Hello,

We build small assembly machines. For them we need a small double-acting, non-rotating air cylinder that pushes, stops and ejects parts. It should come as a complete set with its mounting foot, hand-set speed control for both directions and an electrical signal at each end of the stroke. We would take 20,000 sets a year and can pay about 28 euros a set.

The stroke is 20 mm. At 0.5 MPa the rod must press with 27 N; the supply can rise to 0.7 MPa. It also carries a finger and part of 0.12 kg in all at up to 750 mm/s, and must stop them itself at both ends. The finger must not turn more than 2 degrees either way under 0.02 N m.

The foot sits on two M5 bolts 31 mm apart, with the rod's axis 14 mm above the plate. The finger has an M4 thread. Some stations hold the cylinder by an M10 x 1 nose instead. Ports are M5. The hoses are 6 mm, go in and out without tools, leave in different directions from machine to machine, and must hold the 120 N of ISO 14743. The signals go to 24 V DC inputs that draw 5 to 40 mA, through leads of about half a metre.

With the rod out, the set must fit in 130 mm length, 45 mm width and 55 mm height, whichever way the hoses point. Without leads it should weigh under 100 g. The machines stand indoors in the dry, on filtered air without oil.

We assume that you have the usual pneumatics works: machining, presswork and assembly, with regular suppliers for castings, mouldings, rubber, extrusions, springs, heat treatment, plating and electronics.

Kind regards

---

**Force first, then the bore**

The press force sets the bore. I let the load take 70% of the theoretical thrust and keep the rest for friction, so I need 27 / 0.7 = 38.6 N. At 0.5 MPa that is 77 mm², a 9.9 mm circle. I take 10 mm, which gives 39 N out. The rod takes 15 mm² of the other side, so it pulls with 32 N. At 0.7 MPa the thrust is 55 N, the steady load on the structure.

The moving load is 0.12 kg plus about 12 g of rod and piston. At 750 mm/s it carries 0.132 x 0.75² / 2 = 0.037 J into each end.

**A finger that must not turn**

One way is a round rod with a guide rod beside it. A 4 mm steel guide rod about 60 mm long weighs 6 g, and its tie plate about 4 g. That nearly doubles the 12 g of rod and piston and adds another bearing. The other way is a rod that is itself the key. I choose drawn stainless hexagon, 4.2 across flats, with its flats ground, in a broached phosphor bronze bush 5.5 mm long. With 0.04 mm of play the rod rolls 1 degree each way, and about 1.5 at the limits. The 0.02 N m acts at half a flat, 1.2 mm, which makes 17 N shared by six edges.

The price of this choice is a rod seal with a hexagonal inner lip. It is a moulded nitrile U-cup, so at this volume the shape costs a mould and little per piece. The rod itself clocks bush and seal as they are pushed in over it.

The second bearing is a split acetal ring on the piston, 28 mm behind the bush, middle to middle, with the rod out. It keeps the aluminium flanges off the bore.

**Closing the tube**

Screwed covers could be opened for repair. But a thread of 0.5 mm pitch is about 0.3 mm deep and would leave 0.2 of a 0.5 mm wall. I would need a thicker tube and four more threads on each cylinder. The price decides: I roll the tube's ends into grooves in the covers, and the cylinder is greased for life and never opened.

The tube is stainless 304, 10 inside and 11 outside. At 0.7 MPa its hoop stress is 0.7 x 10 / (2 x 0.5) = 7 MPa. It also lets a magnet's field through, which the switches need.

The covers are turned from square aluminium bar, so the bar's own flats carry the ports. Together they hold about 4.0 cm³, or 11 g. In brass they would weigh 34 g and take the set past 100 g.

**Stopping at both ends**

Air cushions need room and adjustment. A urethane bumper on each end of the piston needs neither. I estimate that it gives 0.7 mm under 0.035 J and 1.1 mm under 0.13 J at full pressure. The piston's hub meets the cover only after 1.6 mm. If the bumper acts as a plain spring, a stop going out peaks at 2 x (0.037 + 55 x 0.0007) / 0.0007 = 216 N. Less the thrust, about 160 N pulls on the rod and the foot. Four notches in each bumper let air reach the piston's face.

**Speed, and where the needle goes**

Needles built into the covers would save height. But a 3.5 mm gland with its walls adds about 6 mm to each cover, and with the rear hose pointing straight back the set would pass 130 mm. So the needles stand upright in separate controllers on the M5 ports.

They throttle the exhaust, so the piston runs against an air cushion; supply air slips past a lip seal. The needle has a cone of 3 degrees a side in a 2 mm seat and lifts 2 mm in eight turns of an M3 x 0.25 thread. Fully open it leaves 0.62 mm². Choked air passes at about 200 m/s, less 30% for the orifice, so the piston can return at 0.62 x 140 / 78.5 = 1.1 m/s and go out, where only 63 mm² has to empty, at 1.4 m/s. That covers 750 mm/s. If someone leaves it wide open, the load brings up to 0.13 J, still inside the bumper's range. Pushed down, the knob locks in steps of 20 degrees.

Stem, needle guide, needle and stop ring are turned brass. Seat, thread and gland in the guide are cut in one chucking, so that the needle closes evenly. Knob and elbow are moulded, because their tabs, ribs and branched bores would cost far too much to machine at 28 euros a set.

**Holding a hose**

Eight teeth of 0.15 mm spring strip stand on a 5.5 mm circle. In the thinnest hose, 5.9 mm, they bite 0.2 a side. At 120 N the hose bears 120 / (8 x 1.4 x 0.2) = 54 MPa, while the air pushes with only 20 N at 0.7 MPa. The release button's closed nose backs the teeth in a pull and opens them when pushed. The elbow turns on two O-rings, whose friction holds it.

**Signals**

Mechanical switches would have to stand beside the finger, where the work is. I put a ring magnet between the piston halves and a reed switch outside the tube at each end. The reed is rated 30 V and 0.1 A, and needs only two wires. Each switch is potted in a glass-filled PBT case and sits in a holder under a stainless band, so it can be moved along the tube. The holder is die-cast zinc: the set screw pulls on walls about 0.7 mm thick, and I estimate some 90 MPa there, too much for a glass-filled plastic.

**The foot**

It is a stamped, nickel-plated steel L, 2.3 thick, under the nose nut. The stop makes 160 x 12.9 = 2,060 N mm at the floor. Across the bolt holes 29 mm of width is left, which gives 80 MPa. With a needle left wide open the same sum gives about 290 N and 145 MPa, just past the 140 MPa at which this soft steel, DC01, may begin to yield. So I go no thinner than 2.3, and before release the foot needs a steel with a higher guaranteed yield. A test must then show that the foot stays straight.

**Putting it together**

1. Bond the front piston half to the rod, add its seal, the magnet and the rear half, and stake the tail. Add wear ring and bumpers.
2. Fit an O-ring on each cover and pass the rod through the front one from inside. Press in the bush, add the rod seal, press in its retainer.
3. Slide on the tube, insert the rear cover, align the ports and roll both ends.
4. Clamp the switches. Tighten each set screw, to 0.04 N m, only once the band is tight, so that the tube backs the holder's floor.
5. Screw in the controllers at 1 to 1.5 N m, then fit foot and nuts.

Controllers, switches and foot can be replaced. The two leads end in bare cores, brown to plus and blue to the input. The hoses go to the machine's own 5/2 valve.

**Against the brief**

- Stroke: met, 20 mm.
- Press force: met by calculation, 39 N theoretical at 0.5 MPa for 27 N of load.
- Speed and stopping 0.12 kg: to be tested.
- Turning: met when new, 1 degree each way and 1.5 at the limits, where 2 are allowed. How fast the bush wears is to be tested.
- Foot holes 31 mm apart, axis height 14 mm, M4, M10 x 1, M5 and 6 mm hose: met, as drawn.
- Speed set by hand in both directions: met, a knob on each port.
- Air up to 0.7 MPa, without oil: to be tested; the cylinder is greased for life.
- Hoses in and out without tools: to be tested, by the force on the button.
- Hose direction: met, with a limit. The front elbow turns all round, the rear one through 276 degrees before it meets the switch clamp.
- 120 N on the hose: to be tested. The button's nose may bed in a little under the teeth, so this is a proof load, not a lasting one.
- Signals: to be tested with the magnet; 24 V and 5 to 40 mA lie within the reed's rating.
- Leads: met, about 0.5 m.
- Length: met, 114 mm of the 130 allowed, or 129 at most with the rear hose socket turned back, without the hose itself.
- Width: met, 40 mm of 45; a turned elbow stays within it.
- Height: met, 45 mm of 55, or 46 with a knob lifted.
- Mass: met by estimate, 83 g, and 90 at most, for a limit of 100.
- Price: not costed; the suppliers' prices and our own work must be added up against the 28 euros before release. Rolled ends, covers from square bar, stamped foot and moulded elbows and knobs serve it.

Weak spots that I accept: the cylinder can't be repaired. Releasing a hose takes about 16 N, by estimate. The controller stem's floor should bear about 1.9 N m, not far above its tightening torque. The zinc holder's channel has only 0.6 degrees of draft, which the first castings must prove.

design.py (build123d, millimetres) builds the pieces and their assembly, and ends with product, the parts list, where each made piece names the folder of its shop programs. Its other words: bodies: what moves as one, the first standing still; joins: how the copies of a body hold; joints: a tree, each at 0 in the pose drawn; stops: copies that meet at the end of a range; couples: gears, screws, belts and cables; cables: drawn only; order: each copy with the way it comes from, and how far; show: about six seconds of the product at work; stands: false if it is held, hung or bolted down; mounted: what a wall, door or bench holds; bends: pressed aside as the other moves; in_place: wound, tied or threaded where it sits; yearly: how many are made in a year; spec: the ratings, loads, sizes and flows of such a product; drives: what moves each axis; tools: tool points with their payload; tolerances: datums, sizes and fits that matter, by piece. Part 1 of 2:

FILE: design.py
"""Non-rotating air cylinder, 10 mm bore and 20 mm stroke, on a foot bracket, with two speed controllers and two reed switches."""
import math

from build123d import *


# ---- Shop standards
EDGE = 0.3  # broken edges and lead-ins
BREAK = 0.15  # the same on the smallest pieces
PRESS, STOP_PRESS = 0.03, 0.04  # most interference of a press fit, added to the shaft; the short stop ring takes more
SLIP, LOOSE = 0.05, 0.2  # play of a machined slip fit, and of one with a moulded piece
DRAFT = 0.6  # degrees, on moulded walls
DRILL_POINT = 140  # degrees
M4, M5, M10 = (4, 0.7), (5, 0.8), (10, 1)  # ISO metric threads, diameter and pitch: rod end, ports, nose
M2, M3, M3_FINE = (2, 0.4), (3, 0.5), (3, 0.25)  # set screws, band screws, needles

# ---- Cylinder. Its round pieces are built along z, with the ports toward +y; the mounting shoulder is x = 0
BORE, STROKE, TUBE_D = 10, 20, 11
USUAL_BAR, MOST_BAR = 5, 7  # air pressure
AXIS_H, BODY_L = 14, 66
FRONT_D, FRONT_AF, FRONT_L, FRONT_PORT = 17, 15, 12.5, 8
REAR_D, REAR_AF, REAR_L, REAR_PORT = 14, 12, 9.5, 5
TUBE_L = BODY_L - FRONT_L - REAR_L
TUBE_MOUTH, TUBE_LEAD = 10.6, 1  # lead-in, wider than the seals that enter it
NOSE_L, NOSE_PILOT, NOSE_CHAMFER = 8, 1.8, 0.7  # M10 x 1 nose with a 10 h8 pilot
PORT_DRILL, PORT_TAP_L, PORT_DRILL_L = M5[0] - M5[1], 5.7, 7  # M5 x 0.8 pneumatic ports
SPIGOT_D, SPIGOT_L = BORE - SLIP, 4.2
CRIMP_D, CRIMP_FLAT, CRIMP_L = 9, 0.6, 1.5  # groove that the tube's end is rolled into
GASKET_ID, GASKET_CORD = 8, 1  # O-ring on each spigot
GASKET_ROOT, GASKET_AT, GASKET_W = 8.4, 2.1, 1.3  # its groove, from the cover's block
GUIDE_D, GUIDE_L, GUIDE_PLAY = 6, 5.5, 0.04  # hexagonal bearing on the ground rod: 1 degree of roll each way, 1.5 at the limits
RETAINER_D, RETAINER_ID, RETAINER_L = 7.5, 5.1, 2  # its round bore clears the rod at any angle
SEAL_POCKET_D, SEAL_POCKET_L, SEAL_POCKET_LEAD = 6.8, 2.9, 0.5  # between retainer and bearing
ROD_SEAL_L, ROD_SEAL_HEEL, ROD_SEAL_LIP, ROD_SEAL_SPREAD = 2.3, 1.5, 0.3, 0.1  # U-cup; each free lip stands past its face by the spread
AIRWAY_D = 5.5  # round the rod, from the front port to the piston
PASSAGE_D, PASSAGE_L = 2.5, 9.5  # from the rear port to the piston
HUB_ROOM_D = 6.6  # countersink in each spigot, which clears the piston's hub

ROD_AF, ROD_OUT = 4.2, 28  # flats ground to 0.01 under at most; the tip stands ROD_OUT before the shoulder when retracted
ROD_CORNERS = ROD_AF / math.cos(math.radians(30))  # polishing rounds them slightly
ROD_END_L, ROD_RELIEF_D, ROD_RELIEF_L, ROD_CHAMFER = 17, 3.1, 1.3, 0.5  # M4 x 0.7 rod end
ROD_LEAD = 0.6  # taper on the hexagon's corners, which eases it through the seal
TAIL_D, TAIL_PLAY, RIVET_D, RIVET_L = 3, 0.04, 4.2, 0.4  # staked behind the piston
PISTON_D, FLANGE_L = 9.7, 0.85
HUB_D, HUB_L, HUB_LIP_D, HUB_LIP_L = 5.4, 1.3, 6.1, 0.4  # holds a bumper
PISTON_SEAL_ROOT, PISTON_GROOVE_W = 7, 2
PISTON_SEAL_ID, PISTON_SEAL_H, PISTON_SEAL_W, PISTON_SEAL_SLOT = 6.7, 1.66, 1.2, 1.6  # oval, squeezed 8 % once stretched on; it drags 2 N
MAGNET_D, MAGNET_ID, MAGNET_L = 9.5, 5, 3
MAGNET_ROOM = MAGNET_L + LOOSE  # the halves close on each other and leave the magnet free
WEAR_D, WEAR_ROOT, WEAR_W, WEAR_GAP, WEAR_BAND = BORE - SLIP, 8.2, 1.8, 0.8, 0.1  # it lies on its groove's root and keeps the piston's flanges off the bore
BUMPER_D, BUMPER_L, BUMPER_GRIP, BUMPER_RECESS_D = 9, 2.5, 0.1, 6.4  # at full pressure it gives 0.7 under 0.035 J and 1.1 under 0.13 J; metal meets at 1.6
NOTCHES, NOTCH_W, NOTCH_L = 4, 1.4, 0.6  # let air past a seated bumper
HALF_L = HUB_L + 2 * FLANGE_L + PISTON_GROOVE_W  # a piston half, up to the magnet
PISTON_L = 2 * HALF_L + MAGNET_ROOM
PISTON_X = FRONT_L + SPIGOT_L + BUMPER_L - HUB_L  # the piston's front face with the rod out
TIP_X = -ROD_OUT - STROKE
HEX_END = PISTON_X - TIP_X

NUT_AF, NUT_T = 14, 4  # mounting nut
ROD_NUT_AF, ROD_NUT_T, ROD_NUT_GAP = 7, 3.2, 0.7  # ISO 4032 M4
NUT_TURN, INNER_NUT_TURN, OUTER_NUT_TURN = 50, 20, 4  # degrees, as tightened

FOOT_T, FOOT_W, FOOT_H, FOOT_L = 2.3, 40, 25, 15
FOOT_BEND_R, FOOT_CORNER_R = 1.2, 4
FOOT_HOLE_D, FOOT_HOLE_PITCH, FOOT_HOLE_X, NOSE_HOLE_D = 5.5, 31, 9.5, 10.2  # for M5 bolts; for the nose

# ---- Speed controller, meter-out. z = 0 is the face of the port
WASHER_D, WASHER_ID, WASHER_T, WASHER_FREE = 7.2, 4.8, 0.5, 0.6  # port gasket, squeezed and free
STUD_L, STUD_RELIEF_D, STUD_RELIEF_W, STUD_BORE = 4.4, 3.9, 1.3, 2.2  # M5 x 0.8 stud, as long as the rod under the front port allows
STEM_D, STEM_AF, COLLAR_D = 9, 8, 7.8
COLLAR_TOP, HEX_TOP, HEX_RELIEF_W, STEM_TOP = 1.3, 8.7, 0.5, 11.8
POST_D, POST_TOP = 7.2, 13.7  # the elbow turns on it and on the needle guide's collar
SWIVEL_ID, SWIVEL_CORD, SWIVEL_ROOT, SWIVEL_W = 6, 0.8, 6.2, 1.1  # an O-ring on the post and one on the collar, and their grooves
GALLERY_Z, GALLERY_D, GALLERY_FOOT, GALLERY_TOP, SWIVEL_OFF = 14.5, 6.2, 14.1, 15.3, 1.75  # air way between them
CUP_D, CUP_DRILL, CUP_DRILLED, CUP_REAMED = 5, 4.8, 1.8, 2.3  # the check seal's bore in the stem, and its depths; the floor under it carries the stud
FIT_D, FIT_Z, FIT_TOP, PILOT_D, CUP_LEAD = 5.2, 9, 11.5, 5.3, 0.5  # the guide is pressed into the stem's thick wall, inside the sealed room

GUIDE_Z, CHECK_Z, CHECK_W, CHECK_ROOT = 2, 2.4, 1.9, 3  # needle guide: groove of the check seal
WAIST_D, AIR_FLATS, AIR_FLAT_R = 4.2, 3, 2.15  # flats lead the air past the press fit
BRIM_D, BRIM_Z = 8.2, 17.7  # keeps the elbow on
HEAD_D, HEAD_Z, HEAD_TOP, HEAD_BORE = 6.4, 18.1, 21.9, 4.8
CATCH_D, CATCH_Z, CATCH_W, DETENT_D = 5.9, 18.6, 0.7, 6.2  # two grooves for the knob's tabs and the ridge between them
FLUTES, FLUTE_D, FLUTE_AT, FLUTE_MOUTH, FLUTE_ANGLE = 18, 1, 3.4, 1.4, 60  # lock the knob; their countersinks point the teeth between them
LOCK_Z, LOCK_LIFT = 20.8, 1.2  # floor of the flutes
SEAT_D, SEAT_Z, SEAT_RELIEF_D, SEAT_RELIEF_Z, BYPASS_D, BYPASS_Z = 2, 4.5, 2.2, 3.6, 1, 5.2
GUIDE_THREAD_Z, TAP_LEAD = 5.5, 3 * M3_FINE[1]  # the tap's tip goes so far, and its thread is full from the lead up
GLAND_D, GLAND_DRILL, GLAND_Z, GLAND_REAMED = 3.5, 3.4, 10, 10.5  # bore of the needle's O-ring, above the thread
GLAND_MOUTH, GLAND_LEAD = 3.9, 0.5
STOP_D, STOP_ID, STOP_Z, STOP_L = 4.5, 3, 14.7, 1.2  # stop ring
CHECK_L, CHECK_HEEL, CHECK_HEEL_D, CHECK_LIP_D, CHECK_LIP, CHECK_GRIP = 1.8, 1, 4.4, 5.15, 0.25, 0.1  # U-seal, whose lip lifts at 0.04 MPa

TURNS, TURNS_OPEN = 8, 2  # the needle's range, and its setting; each turn adds about 140 mm/s
NEEDLE_LIFT, NEEDLE_SHUT, NEEDLE_OPEN = TURNS * M3_FINE[1], -360 * TURNS_OPEN, 360 * (TURNS - TURNS_OPEN)
TAPER_ANGLE, NEEDLE_TIP_Z, NEEDLE_SHANK_D = 3, SEAT_Z - NEEDLE_LIFT, 2.1  # drawn shut; the cone meters over the whole lift
NEEDLE_THREAD_Z, NEEDLE_THREAD_TOP = GUIDE_THREAD_Z + TAP_LEAD + EDGE, 9.4  # it can follow a worn seat by a turn
NEEDLE_RELIEF_D, NEEDLE_D, NEEDLE_LAND_Z, NEEDLE_LAND_TOP = 2.6, 3.35, 10.5, STOP_Z - NEEDLE_LIFT
NEEDLE_RING_ID, NEEDLE_CORD, NEEDLE_ROOT, NEEDLE_RING_Z, NEEDLE_RING_W = 2.5, 0.6, 2.55, 11.3, 0.8  # O-ring and groove
SQUARE_AF, SQUARE_D, SQUARE_Z, NEEDLE_TOP = 2.1, 2.9, 13.8, 20.55  # shut, 3.3 of it stay in the lifted knob, which bears 0.25 N m

KNOB_Z, KNOB_TOP, KNOB_WALL = HEAD_Z + SLIP, 23.5, 0.85
KNOB_D, KNOB_ID, KNOB_CAP_D, KNOB_CAP_T = 8.3, HEAD_D + LOOSE, 8.7, 1
RIBS, RIB_D, RIB_W, RIB_Z, RIB_R = 6, 9.2, 1.3, 19.1, 0.4
POINTER_W, POINTER_Z, POINTER_TURN = 0.7, 21.5, -60  # degrees from a tab
INDEX_L, INDEX_H = 2.8, 0.1  # the pointer runs on over the cap
TABS, TAB_W, TAB_T, SLIT_W, SLIT_TOP = 2, 1.8, 0.7, 0.5, 21.4
BEAD_RETURN = 60  # degrees: the tabs click over the ridge with 9 N and hold the knob on with 30
KEYS, KEY_D, KEY_POINT = 5, FLUTE_D - LOOSE, 0.45  # pointed ribs on each side, which enter the flutes
DRIVER_D, DRIVER_Z = HEAD_BORE - LOOSE, 16  # socket that turns the needle's square

RING_D, RING_Z, RING_TOP, RING_R = 9.2, STEM_TOP + LOOSE / 2, HEAD_Z, 0.25  # elbow: the ring on the stem
RING_MOUTH, RING_LEAD = 7.9, 0.5  # lead-in at both ends, wider than the O-rings
PANEL_W, PANEL_H, PANEL_T, RIM_NOTCH_W, RIM_NOTCH_H = 4.4, 4, 0.1, 1.4, 0.3  # a raised panel on one side, and a notch in the rim on the other
SOCKET_Z, SOCKET_D, SOCKET_X, SOCKET_END, SOCKET_R = 15, 10.4, 8, 17.2, 0.5
THROAT_D, THROAT_X, INLET_D, BLEND_R = 8, 4.8, 1.8, 0.4
HOSE_D, HOSE_DEPTH = 6, 13.3  # for 6 mm push-in hose, ISO 14743
HOSE_BORE, HOSE_MOUTH, HOSE_LEAD = HOSE_D + LOOSE, 7, 0.8  # lead-in behind the seal
HOSE_SEAL_X, HOSE_POCKET_D, HOSE_SQUEEZE, HOSE_RIM, HOSE_LIP, HOSE_LIP_ROOT = 9, 8.2, 0.2, 0.5, 0.3, 1.4  # lip seal
CASSETTE_D, COLLET_X, COLLET_L, COLLET_PLAY = 8.8, 11.3, 2.3, 0.1  # the collet floats on the hose seal
COLLET_DISH, COLLET_LAND = 0.35, 0.2  # room for the tooth ring to dish into, then one cone that leads the hose
TEETH, TOOTH_T, TOOTH_W, TOOTH_ROOT, TOOTH_CORNER_R = 8, 0.15, 1.4, 3.85, 0.1  # they hold the 120 N of ISO 14743
TOOTH_RING_D, TOOTH_RING_ID = CASSETTE_D - LOOSE / 2, 8.1
TOOTH_BEND_R, TOOTH_ANGLE = 0.6, 58  # a tooth's inner radius, and its angle to the ring
TOOTH_TIP_D, TOOTH_TIP_R = 5.5, 1.5  # the tips bite 0.2 a side into a hose of 5.9; each is hollowed so that, once bent, its edge follows the hose
SLEEVE_X = COLLET_X + COLLET_L + TOOTH_T
SLEEVE_ID, SLEEVE_LIP_ID, SLEEVE_LIP_L = 8, 7.6, 1.6
SLEEVE_FLANGE_D, SLEEVE_FLANGE_L, SLEEVE_NECK_D, SWAGE_L = 9, 0.6, 8.3, 0.7  # the flange stops on a shoulder, and the socket's rim is swaged over it
BUTTON_D, BUTTON_T, BUTTON_TRAVEL = 9.8, 1.2, 0.7
BUTTON_SHANK_D, BARB_D, BUTTON_NOSE_D, BUTTON_REACH = SLEEVE_LIP_ID - LOOSE, 7.9, 6.6, 0.1  # its closed nose backs the teeth against a pull
BUTTON_END = SOCKET_END + BUTTON_TRAVEL + BUTTON_T
FRONT_SWIVEL, REAR_SWIVEL = 9, 122  # degrees from +x
FRONT_KNOB_TURN, REAR_KNOB_TURN, FRONT_STEM_TURN, REAR_STEM_TURN = 274, 266, 28, 16

# ---- Switch and clamp. x runs along the tube from the band's middle, z out from the tube's axis
FRONT_BAND_X, REAR_BAND_X, FRONT_ROLL, REAR_ROLL = 24, 48.5, 95, 17  # rolled from upright toward +y
BAND_W, BAND_T, EAR_Y, EAR_Z, EAR_TOP, EAR_R = 8, 0.3, 3.5, 6.8, 15.5, 0.6
PLATE_T, PLATE_Z, PLATE_BEND_Z, PLATE_R, PLATE_ANGLE, PLATE_TIP, PLATE_CORNER_R = 1, 7.4, 16, 1, 45, 1.2, 0.5
SCREW_Z, SCREW_HOLE_D, SCREW_L, NIPPLE_L = 12.8, 3.2, 12, 1.1  # M3 screw, tightened to 0.1 N m; drawn collar of the tapped plate
SPRING_WASHER_D, SPRING_WASHER_ID, SPRING_WASHER_T = 6.2, 3.1, 0.8  # DIN 127 B
HOLDER_X, HOLDER_L, HOLDER_Z, HOLDER_FLOOR, HOLDER_STEP, HOLDER_TOP = -16.2, 22, 5, 6.3, 7.8, 10.6
HOLDER_W, HOLDER_UPPER_W, CHANNEL_W, LIP_GAP = 6.5, 6.1, 4.4, 3.2
CHANNEL_R, LIP_ROOT_R = 0.3, 0.1  # inside corners of the die-cast holder; those under its lips stay clear of the switch's shoulders
CLIP_L, CLIP_W, CLIP_WALL, CLIP_TOP = 11, 6.2, 1.2, 17.5  # clear switch bracket; the ears have 0.4 each to close on it
CLIP_NOTCH_Z = SCREW_Z + (EAR_Y - CLIP_W / 2)  # the screw rises in its notch by as much as each ear closes
CLIP_RIB_T, CLIP_RIB_Z, KEY_HOLE_D = 0.9, 11.4, 1.6  # ribs that prop its walls, holes for the set screw's key
CLIP_POST_L, CLIP_POST_W, CLIP_POST_Z, CLIP_POST_TOP = 1.4, 8.8, 8.3, 15.8
SWITCH_X, SWITCH_L, SWITCH_W, SWITCH_Z, SWITCH_SHOULDER, SWITCH_TOP, SWITCH_RIB_W = -19, 24.5, 4.2, 6.5, 9.6, 11.1, 3
BOSS_L, BOSS_D, LEAD_Z, LEAD_D, CORE_D = 2.6, 4.4, 8.4, 2.7, 0.9
SET_SCREW_X, SET_SCREW_L = 3.5, 4  # tightened to 0.04 N m only once the band is clamped, so that the tube backs the holder's floor
BOARD_X, BOARD_L, BOARD_W, BOARD_T, BOARD_Z = -13.6, 14.6, 2.5, 0.8, 8.2
PARTS_W, PARTS_H, PARTS_TOP, WINDOW_D, LED_X = 1.3, 1, 10.25, 1.1, -8.5
REED_X, REED_D, REED_L, REED_PITCH, REED_WIRE = -4, 1.3, 5, 7.6, 0.35
SHEATH_X, PAD_X = -14.9, -12.1  # the lead's sheath ends in the resin, and its two cores on their pads
MAGNET_X = PISTON_X + PISTON_L / 2  # with the rod out; each reed lies over the magnet at its end of the stroke

# ---- Leads, about 0.5 m, wound together in one coil beside the cylinder. Each list holds the front switch's, then the rear one's
SHRINK_D = 3.3  # heat-shrink sleeve where the sheath ends
COILS = [
    [(50, 16, 15), (55, 26, 18), (62, 42, 17), (65, 59, 13), (58, 78, 9), (41, 83, 11), (26, 72, 13), (21, 60, 14), (21, 47, 15), (24, 36, 16), (32, 29, 17), (43, 27, 17), (56, 32, 15), (66, 47, 12),
     (67, 66, 9), (57, 82, 6), (44, 87, 8), (30, 81, 9), (22, 72, 10), (18, 59, 11), (19, 45, 12), (23, 34, 13), (33, 27, 13), (45, 26, 13), (56, 29, 12), (70, 46, 8), (69, 67, 12), (53, 78, 12)],
    [(26, 3, 23), (23, 7, 26), (28, 17, 27), (37, 24, 28), (46, 30, 34), (54, 32, 35), (61, 37, 30), (60, 45, 22), (53, 55, 18), (46, 68, 18), (38, 74, 20), (29, 72, 21), (21, 62, 21), (18, 48, 20),
     (23, 40, 19), (35, 32, 17), (49, 31, 14), (62, 47, 11), (60, 64, 11), (49, 75, 14), (38, 76, 17), (29, 71, 17), (24, 57, 17), (25, 44, 16), (36, 34, 14), (53, 37, 15), (61, 53, 19), (57, 63, 20)]]
SHRINKS = [[(41, 80, 8), (25, 78, 3), (12, 73, 2)], [(46, 71, 14), (36, 75, 8), (20, 75, 5)]]
BROWN_TAILS = [[(0, 75, 2), (-20, 81, 2), (-36, 82, 1)], [(11, 79, 6), (0, 91, 7), (-9, 105, 10)]]
BLUE_TAILS = [[(-1, 76, 3), (-20, 82, 3), (-34, 83, 3)], [(12, 81, 5), (2, 95, 9), (-6, 108, 14)]]

FOOT_OF = (Align.CENTER, Align.CENTER, Align.MIN)


def slope(degrees):
    return math.tan(math.radians(degrees))


def point_of(d):
    """Height of a drill's point."""
    return d / 2 / slope(DRILL_POINT / 2)


def half_section(*corners):
    """The section of a round piece, from its corners as (diameter, z), or (diameter, z, radius) where one is rounded."""
    with BuildSketch(Plane.XZ) as section:
        with BuildLine():
            Polyline(*[(d / 2, z) for d, z, *_ in corners], close=True)
        make_face()
        for d, z, radius in (corner for corner in corners if len(corner) == 3):
            fillet(section.vertices().sort_by_distance((d / 2, z))[0], radius)
    return section.sketch


def drilled(d, mouth, full):
    """The section of a drilled hole, from its mouth to the end of its full diameter, with the point beyond."""
    return half_section((0, mouth), (d, mouth), (d, full), (0, full + math.copysign(point_of(d), full - mouth)))


def groove(d, root, z, width):
    """The section of a square groove about z."""
    return half_section((root, z - width / 2), (d, z - width / 2), (d, z + width / 2), (root, z + width / 2))


def strip(plane, start, heading, thickness, steps):
    """The edge view of bent sheet. Its middle line runs from start through steps: lengths, and bends as (inner radius, angle)."""
    with BuildSketch(plane) as section:
        with BuildLine():
            at, way = Vector(start), Vector(1, 0).rotate(Axis.Z, heading)
            for step in steps:
                edge = JernArc(at, way, step[0] + thickness / 2, step[1]) if isinstance(step, tuple) else Line(at, at + way * step)
                at, way = edge @ 1, edge % 1
        trace(line_width=thickness)
    return section.sketch


def ring(outer, inner, length):
    """The section of a plain ring on z = 0."""
    return half_section((inner, 0), (outer, 0), (outer, length), (inner, length))


# ---- Cylinder
def spigot(z):
    """Corners of a cover's spigot on a block that ends at z: the crimp groove, and a lead-in for the tube."""
    return [(CRIMP_D, z), (CRIMP_D, z + CRIMP_FLAT), (SPIGOT_D, z + CRIMP_L), (SPIGOT_D, z + SPIGOT_L - EDGE), (SPIGOT_D - 2 * EDGE, z + SPIGOT_L)]


def block(d, length):
    return [(d - 2 * EDGE, 0), (d, EDGE), (d, length - EDGE), (d - 2 * EDGE, length)]


ROD_SEAL_X = RETAINER_L - NOSE_L
GUIDE_X = ROD_SEAL_X + SEAL_POCKET_L
NOSE = [(M10[0] - 2 * NOSE_CHAMFER, -NOSE_L), (M10[0], -NOSE_L + NOSE_CHAMFER), (M10[0], 0)]
SEAL_POCKET = [(SEAL_POCKET_D + EDGE, ROD_SEAL_X), (SEAL_POCKET_D, ROD_SEAL_X + SEAL_POCKET_LEAD), (SEAL_POCKET_D, GUIDE_X), (GUIDE_D + EDGE, GUIDE_X)]
NOSE_BORE = [(RETAINER_D + EDGE, -NOSE_L), (RETAINER_D, -NOSE_L + EDGE), (RETAINER_D, ROD_SEAL_X), *SEAL_POCKET,
             (GUIDE_D, GUIDE_X + EDGE), (GUIDE_D, GUIDE_X + GUIDE_L), (AIRWAY_D, GUIDE_X + GUIDE_L)]


def make_rod_cover():
    with BuildPart() as cover:
        revolve(half_section(*NOSE, *block(FRONT_D, FRONT_L), *spigot(FRONT_L), (AIRWAY_D, FRONT_L + SPIGOT_L), *reversed(NOSE_BORE)), Axis.Z)
        chamfer(cover.edges().group_by(Axis.Z)[-1].sort_by(SortBy.RADIUS)[0], (HUB_ROOM_D - AIRWAY_D) / 2)
        Box(FRONT_AF, FRONT_AF, 2 * BODY_L, mode=Mode.INTERSECT)
        revolve(groove(BORE, GASKET_ROOT, FRONT_L + GASKET_AT + GASKET_W / 2, GASKET_W), Axis.Z, mode=Mode.SUBTRACT)
        with Locations(Location((0, FRONT_AF / 2, FRONT_PORT), (-90, 0, 0))):
            Hole(M5[0] / 2, FRONT_AF / 2)
    return cover.part


def make_head_cover():
    end = REAR_L + SPIGOT_L
    with BuildPart() as cover:
        revolve(half_section((0, 0), *block(REAR_D, REAR_L), *spigot(REAR_L), (0, end)), Axis.Z)
        Box(REAR_AF, REAR_AF, 2 * BODY_L, mode=Mode.INTERSECT)
        revolve(groove(BORE, GASKET_ROOT, REAR_L + GASKET_AT + GASKET_W / 2, GASKET_W), Axis.Z, mode=Mode.SUBTRACT)
        with Locations((0, 0, end)):
            CounterSinkHole(PASSAGE_D / 2, HUB_ROOM_D / 2, PASSAGE_L, 90)
        with Locations(Location((0, REAR_AF / 2, REAR_PORT), (-90, 0, 0))):
            CounterBoreHole(PORT_DRILL / 2, M5[0] / 2, PORT_TAP_L, PORT_DRILL_L)
    return cover.part


def make_tube(rolled=True):
    sink = BORE - CRIMP_D if rolled else 0  # how far the rollers close an end
    stations = sorted({0, CRIMP_FLAT, TUBE_LEAD, CRIMP_L} if rolled else {0, TUBE_LEAD})
    closed = [sink * min((CRIMP_L - z) / (CRIMP_L - CRIMP_FLAT), 1) for z in stations]
    inside = [(BORE - c + (TUBE_MOUTH - BORE) * max(1 - z / TUBE_LEAD, 0), z) for z, c in zip(stations, closed)]
    outside = [(TUBE_D - c, z) for z, c in zip(stations, closed)]
    with BuildPart() as tube:
        end = [*reversed(inside), *outside]
        revolve(half_section(*end, *[(d, TUBE_L - z) for d, z in reversed(end)]), Axis.Z)
    return tube.part


ROD_END = [(M4[0] - 2 * ROD_CHAMFER, 0), (M4[0], ROD_CHAMFER), (M4[0], ROD_END_L - ROD_RELIEF_L), (ROD_RELIEF_D, ROD_END_L - ROD_RELIEF_L),
           (ROD_RELIEF_D, ROD_END_L), (ROD_AF, ROD_END_L), (ROD_CORNERS + EDGE, ROD_END_L + ROD_LEAD)]
TAIL_END = HEX_END + PISTON_L + RIVET_L * (RIVET_D / TAIL_D) ** 2  # before it is staked
TAIL_TIP = [(TAIL_D - TAIL_PLAY, TAIL_END - EDGE), (TAIL_D - TAIL_PLAY - 2 * EDGE, TAIL_END)]


def make_piston_rod(staked=True):
    tail, end = TAIL_D - TAIL_PLAY, HEX_END + PISTON_L
    head = [(tail, end), (RIVET_D, end), (RIVET_D, end + RIVET_L), (0, end + RIVET_L)] if staked else [*TAIL_TIP, (0, TAIL_END)]
    with BuildPart() as rod:
        with BuildSketch():
            RegularPolygon(ROD_AF / 2, 6, major_radius=False)
        extrude(amount=HEX_END)
        revolve(half_section((0, 0), *ROD_END, (ROD_CORNERS + EDGE, HEX_END), (0, HEX_END)), Axis.Z, mode=Mode.INTERSECT)
        revolve(half_section((0, HEX_END), (tail, HEX_END), *head), Axis.Z)
    return rod.part


PISTON_HUB = [(HUB_LIP_D - 2 * BREAK, 0), (HUB_LIP_D, BREAK), (HUB_LIP_D, HUB_L), (PISTON_D - 2 * BREAK, HUB_L), (PISTON_D, HUB_L + BREAK), (PISTON_D, HALF_L)]
MAGNET_SEAT = [(MAGNET_ID - LOOSE, HALF_L), (MAGNET_ID - LOOSE, HALF_L + MAGNET_ROOM - BREAK), (MAGNET_ID - LOOSE - 2 * BREAK, HALF_L + MAGNET_ROOM)]
PISTON_GROOVE_Z = HUB_L + FLANGE_L + PISTON_GROOVE_W / 2


def piston_half(seat, root, width):
    """A hub for the bumper, two flanges with a groove between them, and the magnet's seat if it has one."""
    end = seat[-1][1] if seat else HALF_L
    with BuildPart() as half:
        revolve(half_section((TAIL_D + 2 * BREAK, 0), *PISTON_HUB, *seat, (TAIL_D, end), (TAIL_D, BREAK)), Axis.Z)
        revolve(groove(PISTON_D, HUB_D, (HUB_LIP_L + HUB_L) / 2, HUB_L - HUB_LIP_L), Axis.Z, mode=Mode.SUBTRACT)
        revolve(groove(BORE, root, PISTON_GROOVE_Z, width), Axis.Z, mode=Mode.SUBTRACT)
    return half.part


def make_front_piston():
    return piston_half(MAGNET_SEAT, PISTON_SEAL_ROOT, PISTON_SEAL_SLOT)


def make_rear_piston():
    return piston_half([], WEAR_ROOT, PISTON_GROOVE_W)


def make_magnet():
    with BuildPart() as magnet:
        revolve(ring(MAGNET_D, MAGNET_ID, MAGNET_L), Axis.Z)
        chamfer(magnet.edges().filter_by(GeomType.CIRCLE), BREAK)
    return magnet.part


def make_piston_seal():
    with BuildPart() as seal:
        with BuildSketch(Plane.XZ):
            with Locations(((PISTON_SEAL_ID + PISTON_SEAL_H) / 2, 0)):
                SlotOverall(PISTON_SEAL_H, PISTON_SEAL_W)
        revolve(axis=Axis.Z)
    return seal.part


def make_wear_ring():
    with BuildPart() as band:
        revolve(ring(WEAR_D, WEAR_ROOT, WEAR_W), Axis.Z)
        with Locations((WEAR_D / 2, 0, 0)):
            Box(WEAR_D / 2, WEAR_GAP, 2 * WEAR_W, mode=Mode.SUBTRACT)
    return band.part


BUMPER_STEP = HUB_L - HUB_LIP_L


def make_bumper():
    bore = HUB_D - BUMPER_GRIP
    with BuildPart() as bumper:
        revolve(half_section((bore, 0), (BUMPER_D, 0), (BUMPER_D - EDGE, BUMPER_L), (BUMPER_RECESS_D + EDGE, BUMPER_L), (BUMPER_RECESS_D, BUMPER_STEP), (bore, BUMPER_STEP)), Axis.Z)
        with Locations((0, 0, BUMPER_L)), PolarLocations(BUMPER_D / 2, NOTCHES):
            Box(BUMPER_D / 2, NOTCH_W, 2 * NOTCH_L, mode=Mode.SUBTRACT)
    return bumper.part


def bush_outline(seat, length):
    d = seat + PRESS
    return [(d - 2 * BREAK, 0), (d, BREAK), (d, length - EDGE), (d - LOOSE, length)]


GUIDE_MOUTH = ROD_CORNERS + LOOSE


def make_rod_guide():
    """It is slid over the rod, which clocks it, and pressed home with the rod's flats held level with the cover's."""
    with BuildPart() as guide:
        revolve(half_section((0, 0), *bush_outline(GUIDE_D, GUIDE_L), (GUIDE_MOUTH, GUIDE_L), (0, GUIDE_L - GUIDE_MOUTH / 2)), Axis.Z)
        with BuildSketch():
            RegularPolygon((ROD_AF + GUIDE_PLAY) / 2, 6, major_radius=False)
        extrude(amount=GUIDE_L, mode=Mode.SUBTRACT)
    return guide.part


def make_seal_retainer():
    with BuildPart() as retainer:
        revolve(half_section((RETAINER_ID, 0), *bush_outline(RETAINER_D, RETAINER_L), (RETAINER_ID, RETAINER_L)), Axis.Z)
    return retainer.part


ROD_SEAL_EDGE = ROD_SEAL_L - LOOSE  # where the lips bear
ROD_SEAL_SPREADS = [(0, -SLIP), (ROD_SEAL_HEEL, -SLIP / 2), (ROD_SEAL_EDGE, ROD_SEAL_SPREAD), (ROD_SEAL_L, SLIP / 2)]  # along the seal; the heel stands clear


def rod_seal_hollow():
    """Between the round outer lip and the hexagonal inner one."""
    levels = [(ROD_SEAL_HEEL, -SLIP / 2), (ROD_SEAL_L, ROD_SEAL_SPREAD)]
    with BuildPart() as hollow:
        revolve(half_section((0, ROD_SEAL_HEEL), *[(SEAL_POCKET_D + 2 * (spread - ROD_SEAL_LIP), z) for z, spread in levels], (0, ROD_SEAL_L)), Axis.Z)
        for z, spread in levels:
            with BuildSketch(Plane.XY.offset(z)) as lip:
                RegularPolygon(ROD_AF / 2 - spread + ROD_SEAL_LIP, 6, major_radius=False)
                fillet(lip.vertices(), ROD_SEAL_LIP)
        loft(ruled=True, mode=Mode.SUBTRACT)
    return hollow.part


def make_rod_seal():
    """A U-cup, open toward the piston, so that the air presses its lips on."""
    with BuildPart() as seal:
        revolve(half_section((0, 0), *[(SEAL_POCKET_D + 2 * spread, z) for z, spread in ROD_SEAL_SPREADS], (0, ROD_SEAL_L)), Axis.Z)
        for z, spread in ROD_SEAL_SPREADS:
            with BuildSketch(Plane.XY.offset(z)):
                RegularPolygon(ROD_AF / 2 - spread, 6, major_radius=False)
        loft(ruled=True, mode=Mode.SUBTRACT)
        add(rod_seal_hollow(), mode=Mode.SUBTRACT)
    return seal.part


FOOT_STEPS = [FOOT_L - FOOT_T - FOOT_BEND_R, (FOOT_BEND_R, 90), FOOT_H - FOOT_T - FOOT_BEND_R]


def make_foot_bracket():
    with BuildPart() as bracket:
        extrude(strip(Plane.XZ, (-FOOT_L, FOOT_T / 2), 0, FOOT_T, FOOT_STEPS), FOOT_W / 2, both=True)
        fillet(bracket.edges().filter_by(Axis.X).group_by(Axis.Z)[-1] + bracket.edges().filter_by(Axis.Z).group_by(Axis.X)[0], FOOT_CORNER_R)
        with Locations((-FOOT_HOLE_X, 0, FOOT_T)), GridLocations(0, FOOT_HOLE_PITCH, 1, 2):
            Hole(FOOT_HOLE_D / 2)
        with Locations(Location((0, 0, AXIS_H), (0, 90, 0))):
            Hole(NOSE_HOLE_D / 2)
    return bracket.part


# ---- Standard parts
def make_nut(d, af, thickness):
    rise = 0.058 * af  # the corners are turned off at 30 degrees
    with BuildPart() as nut:
        with BuildSketch():
            RegularPolygon(af / 2, 6, major_radius=False)
        extrude(amount=thickness)
        revolve(half_section((d, 0), (0.97 * af, 0), (1.17 * af, rise), (1.17 * af, thickness - rise), (0.97 * af, thickness), (d, thickness)), Axis.Z, mode=Mode.INTERSECT)
    return nut.part


def make_o_ring(bore, cord):
    with BuildPart() as o_ring:
        Torus((bore + cord) / 2, cord / 2)
    return o_ring.part


def make_band_screw():
    head_d, head_h, rim_h, cross_l, cross_w, cross_depth = 5.6, 2.4, 1.1, 3, 0.6, 1.6  # ISO 7045 M3
    with BuildPart() as screw:
        with BuildSketch(Plane.XZ):
            with BuildLine():
                Polyline((0, head_h), (0, -SCREW_L), (M3[0] / 2 - EDGE, -SCREW_L), (M3[0] / 2, EDGE - SCREW_L), (M3[0] / 2, 0), (head_d / 2, 0), (head_d / 2, rim_h))
                TangentArc((0, head_h), (head_d / 2, rim_h), tangent=(1, 0))
            make_face()
        revolve(axis=Axis.Z)
        with Locations((0, 0, head_h)), PolarLocations(0, 2, angular_range=180):
            Box(cross_l, cross_w, 2 * cross_depth, mode=Mode.SUBTRACT)
    return screw.part


def make_spring_washer():
    with BuildPart() as washer:
        revolve(ring(SPRING_WASHER_D, SPRING_WASHER_ID, SPRING_WASHER_T), Axis.Z)
        with Locations(Location((SPRING_WASHER_D / 2, 0, SPRING_WASHER_T / 2), (30, 0, 0))):
            Box(0.6 * SPRING_WASHER_D, EDGE, 4 * SPRING_WASHER_T, mode=Mode.SUBTRACT)
    return washer.part


def make_set_screw():
    key_af, key_depth = 0.9, 1.5  # ISO 4026 M2
    with BuildPart() as screw:
        revolve(half_section((0, 0), (M2[0], 0), (M2[0], EDGE - SET_SCREW_L), (M2[0] - 2 * EDGE, -SET_SCREW_L), (0, -SET_SCREW_L)), Axis.Z)
        with BuildSketch():
            RegularPolygon(key_af / 2, 6, major_radius=False)
        extrude(amount=-key_depth, mode=Mode.SUBTRACT)
    return screw.part


def make_port_gasket():
    with BuildPart() as gasket:
        revolve(ring(WASHER_D, WASHER_ID, WASHER_FREE), Axis.Z)
    return gasket.part


# ---- Speed controller
STEM_STUD = [(M5[0] - 2 * ROD_CHAMFER, -STUD_L), (M5[0], ROD_CHAMFER - STUD_L), (M5[0], WASHER_T), (COLLAR_D - 2 * BREAK, WASHER_T), (COLLAR_D, WASHER_T + BREAK),
             (COLLAR_D, COLLAR_TOP), (STEM_D, COLLAR_TOP + 2 * EDGE)]
STEM_POST = [(STEM_D, STEM_TOP - EDGE), (STEM_D - 2 * EDGE, STEM_TOP), (POST_D, STEM_TOP), (POST_D, POST_TOP - BREAK), (POST_D - 2 * BREAK, POST_TOP)]
STEM_BORE = [(PILOT_D + EDGE, POST_TOP), (PILOT_D, POST_TOP - EDGE), (PILOT_D, FIT_TOP + EDGE), (FIT_D, FIT_TOP), (FIT_D, FIT_Z - LOOSE), (CUP_D, FIT_Z - LOOSE - CUP_LEAD)]
SWIVEL_Z = (GALLERY_Z - SWIVEL_OFF, GALLERY_Z + SWIVEL_OFF)


def make_stem():
    with BuildPart() as stem:
        revolve(half_section((STUD_BORE, -STUD_L), *STEM_STUD, *STEM_POST, *STEM_BORE, (CUP_D, CUP_REAMED), (STUD_BORE, CUP_REAMED)), Axis.Z)
        revolve(groove(M5[0], STUD_RELIEF_D, WASHER_T - STUD_RELIEF_W / 2, STUD_RELIEF_W), Axis.Z, mode=Mode.SUBTRACT)
        revolve(groove(STEM_D, SWIVEL_ROOT, SWIVEL_Z[0], SWIVEL_W), Axis.Z, mode=Mode.SUBTRACT)
        revolve(groove(STEM_D, COLLAR_D, HEX_TOP - HEX_RELIEF_W / 2, HEX_RELIEF_W), Axis.Z, mode=Mode.SUBTRACT)
        with BuildSketch():
            Circle(STEM_D)
            RegularPolygon(STEM_AF / 2, 6, major_radius=False, mode=Mode.SUBTRACT)
        extrude(amount=HEX_TOP, mode=Mode.SUBTRACT)
        revolve(drilled(CUP_DRILL, POST_TOP, CUP_DRILLED), Axis.Z, mode=Mode.SUBTRACT)
    return stem.part


GUIDE_SHANK = [(WAIST_D - 2 * BREAK, GUIDE_Z), (WAIST_D, GUIDE_Z + BREAK), (WAIST_D, FIT_Z - EDGE), (FIT_D - EDGE, FIT_Z - EDGE), (FIT_D + PRESS, FIT_Z), (FIT_D + PRESS, POST_TOP),
               (POST_D - 2 * BREAK, POST_TOP), (POST_D, POST_TOP + BREAK), (POST_D, BRIM_Z), (BRIM_D, BRIM_Z)]
GUIDE_HEAD = [(BRIM_D, HEAD_Z), (HEAD_D, HEAD_Z), (HEAD_D, HEAD_TOP)]
GUIDE_BORE = [(HEAD_BORE + 2 * BREAK, HEAD_TOP), (HEAD_BORE, HEAD_TOP - EDGE), (HEAD_BORE, STOP_Z + STOP_L + EDGE), (STOP_D, STOP_Z + STOP_L), (STOP_D, STOP_Z),
              (GLAND_MOUTH, STOP_Z), (GLAND_D, STOP_Z - GLAND_LEAD)]
CATCHES = (CATCH_Z + CATCH_W / 2, CATCH_Z + CATCH_W / 2 + LOCK_LIFT)
RIDGE_FOOT, RIDGE_TOP = (CATCH_D, CATCH_Z + CATCH_W), (DETENT_D, CATCH_Z + CATCH_W + (DETENT_D - CATCH_D) / 2)  # a 45 degree ramp
NEEDLE_TAP_DRILL = M3_FINE[0] - M3_FINE[1]
TAP_HOLE_Z = SEAT_Z + point_of(NEEDLE_TAP_DRILL - SEAT_D)  # the drill's point leaves the seat's edge
FLUTE_PITCH = 360 / FLUTES


def make_needle_guide():
    with BuildPart() as guide:
        revolve(half_section((SEAT_D, GUIDE_Z), *GUIDE_SHANK, *GUIDE_HEAD, *GUIDE_BORE, (GLAND_D, GLAND_REAMED), (SEAT_D, GLAND_REAMED)), Axis.Z)
        revolve(groove(WAIST_D, CHECK_ROOT, CHECK_Z + CHECK_W / 2, CHECK_W), Axis.Z, mode=Mode.SUBTRACT)
        revolve(groove(POST_D, GALLERY_D, (GALLERY_FOOT + GALLERY_TOP) / 2, GALLERY_TOP - GALLERY_FOOT), Axis.Z, mode=Mode.SUBTRACT)
        revolve(groove(POST_D, SWIVEL_ROOT, SWIVEL_Z[1], SWIVEL_W), Axis.Z, mode=Mode.SUBTRACT)
        for z in CATCHES:
            revolve(groove(HEAD_D, CATCH_D, z, CATCH_W), Axis.Z, mode=Mode.SUBTRACT)
        revolve(groove(HEAD_D, DETENT_D, sum(CATCHES) / 2, LOCK_LIFT), Axis.Z, mode=Mode.SUBTRACT)
        revolve(half_section(RIDGE_FOOT, (DETENT_D, RIDGE_FOOT[1]), RIDGE_TOP), Axis.Z, mode=Mode.SUBTRACT)
        with BuildSketch():
            Circle(BRIM_D)
            RegularPolygon(AIR_FLAT_R, AIR_FLATS, major_radius=False, mode=Mode.SUBTRACT)
        extrude(amount=GALLERY_FOOT, mode=Mode.SUBTRACT)
        with Locations((0, 0, HEAD_TOP)), PolarLocations(FLUTE_AT, FLUTES, FLUTE_PITCH / 2):
            CounterSinkHole(FLUTE_D / 2, FLUTE_MOUTH / 2, HEAD_TOP - LOCK_Z, FLUTE_ANGLE)
        for d, mouth, full in (GLAND_DRILL, HEAD_TOP, GLAND_Z), (NEEDLE_TAP_DRILL, HEAD_TOP, TAP_HOLE_Z), (SEAT_RELIEF_D, GUIDE_Z, SEAT_RELIEF_Z):
            revolve(drilled(d, mouth, full), Axis.Z, mode=Mode.SUBTRACT)
        with Locations((0, 0, HEAD_TOP)):
            Hole(M3_FINE[0] / 2, HEAD_TOP - GUIDE_THREAD_Z)
        with Locations((0, 0, BYPASS_Z)):
            Cylinder(BYPASS_D / 2, STEM_D, rotation=(90, 0, 0), mode=Mode.SUBTRACT)
    return guide.part


STOP_OUTSIDE = [(STOP_D + STOP_PRESS - 2 * BREAK, 0), (STOP_D + STOP_PRESS, BREAK), (STOP_D + STOP_PRESS, STOP_L)]


def make_stop_ring():
    with BuildPart() as stop:
        revolve(half_section((STOP_ID, 0), *STOP_OUTSIDE, (STOP_ID, STOP_L)), Axis.Z)
    return stop.part


NEEDLE_POINT = [(SEAT_D - 2 * NEEDLE_LIFT * slope(TAPER_ANGLE), NEEDLE_TIP_Z), (NEEDLE_SHANK_D, SEAT_Z + (NEEDLE_SHANK_D - SEAT_D) / 2 / slope(TAPER_ANGLE)),
                (NEEDLE_SHANK_D, NEEDLE_THREAD_Z - (M3_FINE[0] - NEEDLE_SHANK_D) / 2), (M3_FINE[0], NEEDLE_THREAD_Z), (M3_FINE[0], NEEDLE_LAND_Z), (NEEDLE_D, NEEDLE_LAND_Z), (NEEDLE_D, NEEDLE_LAND_TOP)]
NEEDLE_STEM = [(SQUARE_D, NEEDLE_LAND_TOP), (SQUARE_D, NEEDLE_TOP - BREAK), (SQUARE_D - 2 * BREAK, NEEDLE_TOP)]


def make_needle():
    """Its cone shuts on the seat's edge with 0.05 N m, so the opening grows evenly from nothing."""
    with BuildPart() as needle:
        revolve(half_section((0, NEEDLE_TIP_Z), *NEEDLE_POINT, *NEEDLE_STEM, (0, NEEDLE_TOP)), Axis.Z)
        revolve(groove(NEEDLE_D, NEEDLE_RELIEF_D, (NEEDLE_THREAD_TOP + NEEDLE_LAND_Z) / 2, NEEDLE_LAND_Z - NEEDLE_THREAD_TOP), Axis.Z, mode=Mode.SUBTRACT)
        revolve(groove(NEEDLE_D, NEEDLE_ROOT, NEEDLE_RING_Z, NEEDLE_RING_W), Axis.Z, mode=Mode.SUBTRACT)
        with BuildSketch(Plane.XY.offset(SQUARE_Z)):
            Circle(NEEDLE_D)
            RegularPolygon(SQUARE_AF / 2, 4, major_radius=False, mode=Mode.SUBTRACT)
        extrude(amount=NEEDLE_TOP - SQUARE_Z, mode=Mode.SUBTRACT)
    return needle.part


CHECK_BORE, CHECK_HOLLOW, CHECK_LIP_Z = CHECK_ROOT - CHECK_GRIP, CHECK_L - CHECK_HEEL, 2 * SLIP
CHECK_GROOVE = [(CHECK_BORE + 2 * CHECK_LIP, 0), (CHECK_ROOT + 2 * CHECK_LIP, CHECK_HOLLOW), (CHECK_HEEL_D - 2 * CHECK_LIP + SLIP, CHECK_HOLLOW), (CHECK_LIP_D - 2 * (CHECK_LIP + SLIP), CHECK_LIP_Z)]


def make_check_seal():
    """A U-seal with its lips toward the port. Its heel stands clear of the bore: supply air folds the thin outer lip in, exhaust air spreads it."""
    with BuildPart() as seal:
        revolve(half_section((CHECK_BORE, 0), *CHECK_GROOVE, (CHECK_LIP_D - 2 * SLIP, CHECK_LIP_Z), (CHECK_LIP_D, CHECK_LIP_Z + BREAK), (CHECK_HEEL_D, CHECK_HOLLOW + BREAK),
                             (CHECK_HEEL_D, CHECK_L), (CHECK_BORE, CHECK_L)), Axis.Z)
    return seal.part


KNOB_CEILING = KNOB_TOP - KNOB_WALL
KNOB_CAP_Z = KNOB_TOP - KNOB_CAP_T
TAB_ID, BEAD_D, BAY_W = HEAD_D + SLIP, CATCH_D + SLIP, TAB_W + 2 * SLIT_W
BEAD_H = (TAB_ID - BEAD_D) / 2
BEAD = [(TAB_ID + TAB_T, CATCH_Z), (TAB_ID, CATCH_Z), (BEAD_D, CATCH_Z + BEAD_H), (BEAD_D, CATCH_Z + CATCH_W - BEAD_H / slope(BEAD_RETURN)), (TAB_ID, CATCH_Z + CATCH_W), (TAB_ID + TAB_T, CATCH_Z + CATCH_W)]


def lock_key():
    """A round rib with a chisel point, which turns the knob into the nearest flute as it is pushed down."""
    point, flank = LOCK_Z + SLIP, LOCK_Z + SLIP + 2 * KEY_POINT
    with BuildPart() as key:
        with BuildSketch(Plane.YZ):
            Polygon((0, point), *mirrored((KEY_D, flank), (KEY_D, KNOB_CEILING)), align=None)
        extrude(amount=KEY_D, both=True)
        Cylinder(KEY_D / 2, KNOB_TOP, align=FOOT_OF, mode=Mode.INTERSECT)
    return key.part

def make_knob():
    lean, key = 2 * (KNOB_CAP_Z - KNOB_Z) * slope(DRAFT), lock_key()
    with BuildPart() as knob:
        revolve(half_section((KNOB_ID + lean, KNOB_Z), (KNOB_D, KNOB_Z), (KNOB_D + lean, KNOB_CAP_Z), (KNOB_CAP_D, KNOB_CAP_Z), (KNOB_CAP_D, KNOB_TOP - BREAK),
                             (KNOB_CAP_D - 2 * EDGE, KNOB_TOP), (0, KNOB_TOP), (0, KNOB_CEILING), (KNOB_ID, KNOB_CEILING)), Axis.Z)
        with BuildSketch(Plane.XY.offset(KNOB_TOP - BREAK)):  # grip ribs
            with PolarLocations(RIB_D / 2 - RIB_W / 2.6, RIBS, 180 / RIBS):
                RectangleRounded(RIB_W / 1.3, RIB_W, RIB_R)
        extrude(amount=RIB_Z - KNOB_TOP + BREAK, taper=DRAFT)
        with PolarLocations(RIB_D / 2 - BREAK, 1, POINTER_TURN):
            for foot, length in (POINTER_Z, POINTER_W), (KNOB_CEILING + EDGE, INDEX_L):
                with Locations((0, 0, foot)):
                    Box(length, POINTER_W, KNOB_TOP + INDEX_H - foot, align=(Align.MAX, Align.CENTER, Align.MIN))
        with Locations((0, 0, KNOB_Z)):  # two bays, each with a spring tab between two slits
            Box(RIB_D, BAY_W, KNOB_CAP_Z - KNOB_Z, align=FOOT_OF, mode=Mode.SUBTRACT)
        for foot, width in (KNOB_Z, TAB_W), (SLIT_TOP, BAY_W):
            with BuildSketch(Plane.XY.offset(foot)):
                Circle(TAB_ID / 2 + TAB_T)
                Circle(TAB_ID / 2, mode=Mode.SUBTRACT)
                Rectangle(RIB_D, width, mode=Mode.INTERSECT)
            extrude(amount=KNOB_CEILING - foot)
        span = 2 * math.degrees(math.asin((TAB_W - SLIP) / (TAB_ID + TAB_T)))
        for k in range(TABS):  # a bead on each: it climbs the ridge, and its steep side stops under the head
            revolve(half_section(*BEAD).rotate(Axis.Z, k * 360 / TABS - span / 2), Axis.Z, span)
        for side in 90, 270:
            with PolarLocations(FLUTE_AT, KEYS, side - (KEYS - 1) * FLUTE_PITCH / 2, KEYS * FLUTE_PITCH):
                add(key)
        with BuildSketch(Plane.XY.offset(KNOB_CEILING)):
            Circle(DRIVER_D / 2)
        extrude(amount=DRIVER_Z - KNOB_CEILING, taper=DRAFT)
        with BuildSketch(Plane.XY.offset(DRIVER_Z)):  # socket for the needle's square
            RegularPolygon((SQUARE_AF + LOOSE / 2) / 2, 4, major_radius=False)
            Circle((SQUARE_D + LOOSE / 2) / 2, mode=Mode.INTERSECT)
        extrude(amount=KNOB_CEILING - DRIVER_Z, mode=Mode.SUBTRACT)
    return knob.part


SOCKET_AXIS = Location((0, 0, SOCKET_Z), (0, 90, 0))  # the socket's pieces are built along z
SOCKET_LINE = Axis((0, 0, SOCKET_Z), (1, 0, 0))
HOSE_STOP = BUTTON_END - HOSE_DEPTH
RING_BORE, RECESS_D, RECESS_Z = POST_D + LOOSE, BRIM_D + LOOSE, BRIM_Z - LOOSE / 2
SWAGE_X = SOCKET_END - SWAGE_L
SHOULDER_X = SWAGE_X - SLEEVE_FLANGE_L
SOCKET_BORE = [(HOSE_BORE, HOSE_STOP), (HOSE_BORE + 2 * (HOSE_SEAL_X - HOSE_STOP) * slope(DRAFT), HOSE_SEAL_X - HOSE_LEAD), (HOSE_MOUTH, HOSE_SEAL_X), (HOSE_POCKET_D, HOSE_SEAL_X),
               (HOSE_POCKET_D, COLLET_X - COLLET_PLAY), (CASSETTE_D, COLLET_X - COLLET_PLAY), (CASSETTE_D, SHOULDER_X), (SLEEVE_FLANGE_D, SHOULDER_X), (SLEEVE_FLANGE_D, SOCKET_END)]
SWAGE_H = SWAGE_L * (SLEEVE_FLANGE_D**2 - SLEEVE_NECK_D**2) / (SOCKET_D**2 - SLEEVE_FLANGE_D**2)  # the rim as moulded


def ring_room():
    with BuildPart() as room:
        revolve(half_section((0, RING_Z), (RING_MOUTH, RING_Z), (RING_BORE, RING_Z + RING_LEAD), (RING_BORE, RECESS_Z - RING_LEAD), (RING_MOUTH, RECESS_Z), (RECESS_D, RECESS_Z),
                             (RECESS_D, RING_TOP), (0, RING_TOP)), Axis.Z)
    return room.part


def socket_room():
    with BuildPart() as room:
        revolve(SOCKET_AXIS * half_section((0, HOSE_STOP), *SOCKET_BORE, (0, SOCKET_END)), SOCKET_LINE)
        with Locations(Location((0, 0, GALLERY_Z), (0, 90, 0))):
            Cylinder(INLET_D / 2, HOSE_STOP, align=FOOT_OF)
    return room.part


def make_elbow(swaged=True):
    """The socket's rim is swaged ultrasonically onto the sleeve's neck, before the button goes in."""
    with BuildPart() as elbow:
        revolve(half_section((0, RING_Z), (RING_D - 2 * BREAK, RING_Z), (RING_D, RING_Z + BREAK), (RING_D, RING_TOP, RING_R), (0, RING_TOP)), Axis.Z)
        with BuildSketch(Plane.XY.offset(RING_Z + BREAK)):
            Circle(RING_D / 2 + PANEL_T)
            Rectangle(PANEL_W, 2 * RING_D, align=(Align.CENTER, Align.MAX), mode=Mode.INTERSECT)
        extrude(amount=PANEL_H)
        mouth = (SOCKET_D, SOCKET_END, RING_R) if swaged else (SOCKET_D, SOCKET_END)
        outside = half_section((0, 0), (THROAT_D, 0), (THROAT_D, SOCKET_X, BLEND_R), (SOCKET_D, SOCKET_X, SOCKET_R), mouth, (0, SOCKET_END))
        revolve(SOCKET_AXIS * outside, SOCKET_LINE)
        with Locations((0, 0, RING_TOP), (0, 0, RING_Z - RING_D)):  # the throat is cut back to clear knob and stem
            Box(2 * THROAT_X, RING_D, RING_D, align=FOOT_OF, mode=Mode.SUBTRACT)
        with Locations((0, RING_D / 2, RING_TOP)):
            Box(RIM_NOTCH_W, RING_D / 2, 2 * RIM_NOTCH_H, mode=Mode.SUBTRACT)
        add(ring_room(), mode=Mode.SUBTRACT)
        add(socket_room(), mode=Mode.SUBTRACT)
        rim = Pos(0, 0, SWAGE_X) * ring(SLEEVE_FLANGE_D, SLEEVE_NECK_D, SWAGE_L) if swaged else Pos(0, 0, SOCKET_END) * ring(SOCKET_D, SLEEVE_FLANGE_D, SWAGE_H)
        revolve(SOCKET_AXIS * rim, SOCKET_LINE)
    return elbow.part


HOSE_SEAL_L = COLLET_X - HOSE_SEAL_X + 2 * HOSE_SQUEEZE


def make_hose_seal():
    """The collet squeezes its rim against the floor of the pocket, and the hose spreads its lip."""
    rim, lip, middle = HOSE_POCKET_D - 2 * HOSE_RIM, HOSE_D - 2 * HOSE_SQUEEZE, HOSE_SEAL_L / 2
    with BuildPart() as seal:
        revolve(half_section((rim, 0), (HOSE_POCKET_D, 0), (HOSE_POCKET_D, HOSE_SEAL_L), (rim, HOSE_SEAL_L), (rim, middle + HOSE_LIP_ROOT / 2), (lip, middle), (lip, middle - HOSE_LIP),
                             (rim, middle - HOSE_LIP_ROOT / 2)), Axis.Z)
    return seal.part


def make_collet():
    """Bears the tooth ring by its edge alone, so that the ring opens by dishing; and keeps the hose seal off the teeth."""
    with BuildPart() as collet:
        revolve(half_section((HOSE_BORE, 0), (TOOTH_RING_D, 0), (TOOTH_RING_D, COLLET_L), (TOOTH_RING_D - 2 * BREAK, COLLET_L), (2 * TOOTH_ROOT, COLLET_L - COLLET_DISH),
                             (HOSE_BORE, COLLET_LAND)), Axis.Z)
    return collet.part


TOOTH_FOOT = Location((-TOOTH_ROOT, 0, -TOOTH_BEND_R), (0, TOOTH_ANGLE, 0)) * Pos(0, 0, TOOTH_BEND_R)  # a tooth's underside, where its bend ends
TOOTH_L = (-TOOTH_TIP_D / 2 - (TOOTH_FOOT * Pos(0, 0, TOOTH_T)).position.X) / math.cos(math.radians(TOOTH_ANGLE))  # from there to the middle of its tip
TOOTH_BEND = (TOOTH_BEND_R, -TOOTH_ANGLE)


def bent_tooth():
    with BuildPart() as tooth:
        extrude(strip(Plane.XZ, (-TOOTH_ROOT, TOOTH_T / 2), 0, TOOTH_T, [TOOTH_BEND]), TOOTH_W / 2, both=True)
        with BuildSketch(Plane(TOOTH_FOOT)) as blade:
            Rectangle(TOOTH_L + TOOTH_TIP_R, TOOTH_W, align=(Align.MIN, Align.CENTER))
            with Locations((TOOTH_L + TOOTH_TIP_R, 0)):
                Circle(TOOTH_TIP_R, mode=Mode.SUBTRACT)
            fillet(blade.vertices().group_by(Axis.X)[-1], TOOTH_CORNER_R)
        extrude(amount=TOOTH_T)
    return tooth.part


def make_tooth_ring():
    tooth = bent_tooth()
    with BuildPart() as teeth:
        with BuildSketch() as rim:
            Circle(TOOTH_RING_D / 2)
            Circle(TOOTH_RING_ID / 2, mode=Mode.SUBTRACT)
            with PolarLocations(TOOTH_ROOT, TEETH):
                Rectangle(EDGE, TOOTH_W, align=(Align.MIN, Align.CENTER))
            fillet(rim.edges().filter_by(GeomType.CIRCLE).group_by(SortBy.RADIUS)[0].vertices(), TOOTH_CORNER_R)
        extrude(amount=TOOTH_T)
        with PolarLocations(0, TEETH):
            add(tooth)
    return teeth.part


SLEEVE_L, SLEEVE_D = SOCKET_END - SLEEVE_X, CASSETTE_D - SLIP
SLEEVE_OUTSIDE = [(SLEEVE_D - BREAK, 0), (SLEEVE_D, EDGE), (SLEEVE_D, SHOULDER_X - SLEEVE_X), (SLEEVE_FLANGE_D - SLIP, SHOULDER_X - SLEEVE_X), (SLEEVE_FLANGE_D - SLIP, SWAGE_X - SLEEVE_X)]
SLEEVE_NECK = [(SLEEVE_NECK_D, SWAGE_X - SLEEVE_X), (SLEEVE_NECK_D, SLEEVE_L)]
SLEEVE_BORE = [(SLEEVE_ID, 0), (SLEEVE_ID, SLEEVE_L - SLEEVE_LIP_L), (SLEEVE_LIP_ID, SLEEVE_L - SLEEVE_LIP_L), (SLEEVE_LIP_ID, SLEEVE_L - BREAK), (SLEEVE_LIP_ID + 2 * BREAK, SLEEVE_L)]


def make_cassette_sleeve():
    with BuildPart() as sleeve:
        revolve(half_section(*SLEEVE_OUTSIDE, *SLEEVE_NECK, *reversed(SLEEVE_BORE)), Axis.Z)
    return sleeve.part


BUTTON_FLANGE_X, BUTTON_NOSE_X = SOCKET_END + BUTTON_TRAVEL, SLEEVE_X - BUTTON_REACH  # pushed home with about 16 N, it opens the teeth to 6.3
BUTTON_BORE = [(HOSE_BORE + 3 * EDGE, BUTTON_END), (HOSE_BORE + 2 * (BUTTON_END - BUTTON_NOSE_X) * slope(DRAFT), BUTTON_END - EDGE), (HOSE_BORE, BUTTON_NOSE_X)]


def make_release_button():
    """Its nose is one cone up to the barb, which springs through the sleeve's lip."""
    barb = SOCKET_END - SLEEVE_LIP_L - SLIP
    with BuildPart() as button:
        revolve(half_section((BUTTON_NOSE_D, BUTTON_NOSE_X), (BARB_D, barb - BREAK), (BARB_D, barb), (BUTTON_SHANK_D, barb), (BUTTON_SHANK_D, BUTTON_FLANGE_X),
                             (BUTTON_D, BUTTON_FLANGE_X, BREAK), (BUTTON_D, BUTTON_END, EDGE), *BUTTON_BORE), Axis.Z)
    return button.part


# ---- Switch and clamp
SEAT_R = TUBE_D / 2
EAR_ANGLE = 90 - math.degrees(math.atan2(EAR_Y, EAR_Z) + math.acos(SEAT_R / math.hypot(EAR_Y, EAR_Z)))  # of the strap's slant, from upright
EAR_CUT = (EAR_R + BAND_T) * slope(EAR_ANGLE / 2)
EAR_L, SLANT_L = EAR_TOP - EAR_Z - EAR_CUT, math.sqrt(EAR_Y**2 + EAR_Z**2 - SEAT_R**2) - EAR_CUT
BAND_STEPS = [EAR_L, (EAR_R, -EAR_ANGLE), SLANT_L, (SEAT_R, 90 + EAR_ANGLE), (SEAT_R, 90 + EAR_ANGLE), SLANT_L, (EAR_R, -EAR_ANGLE), EAR_L]
PLATE_STEPS = [PLATE_BEND_Z - PLATE_Z, (PLATE_R, -PLATE_ANGLE), PLATE_TIP]
PLATE_Y = EAR_Y + BAND_T


def make_band():
    with BuildPart() as band:
        extrude(strip(Plane.YZ, (-EAR_Y - BAND_T / 2, EAR_TOP), -90, BAND_T, BAND_STEPS), BAND_W / 2, both=True)
        with Locations((0, 0, SCREW_Z)):
            Cylinder(SCREW_HOLE_D / 2, TUBE_D, rotation=(90, 0, 0), mode=Mode.SUBTRACT)
    return band.part
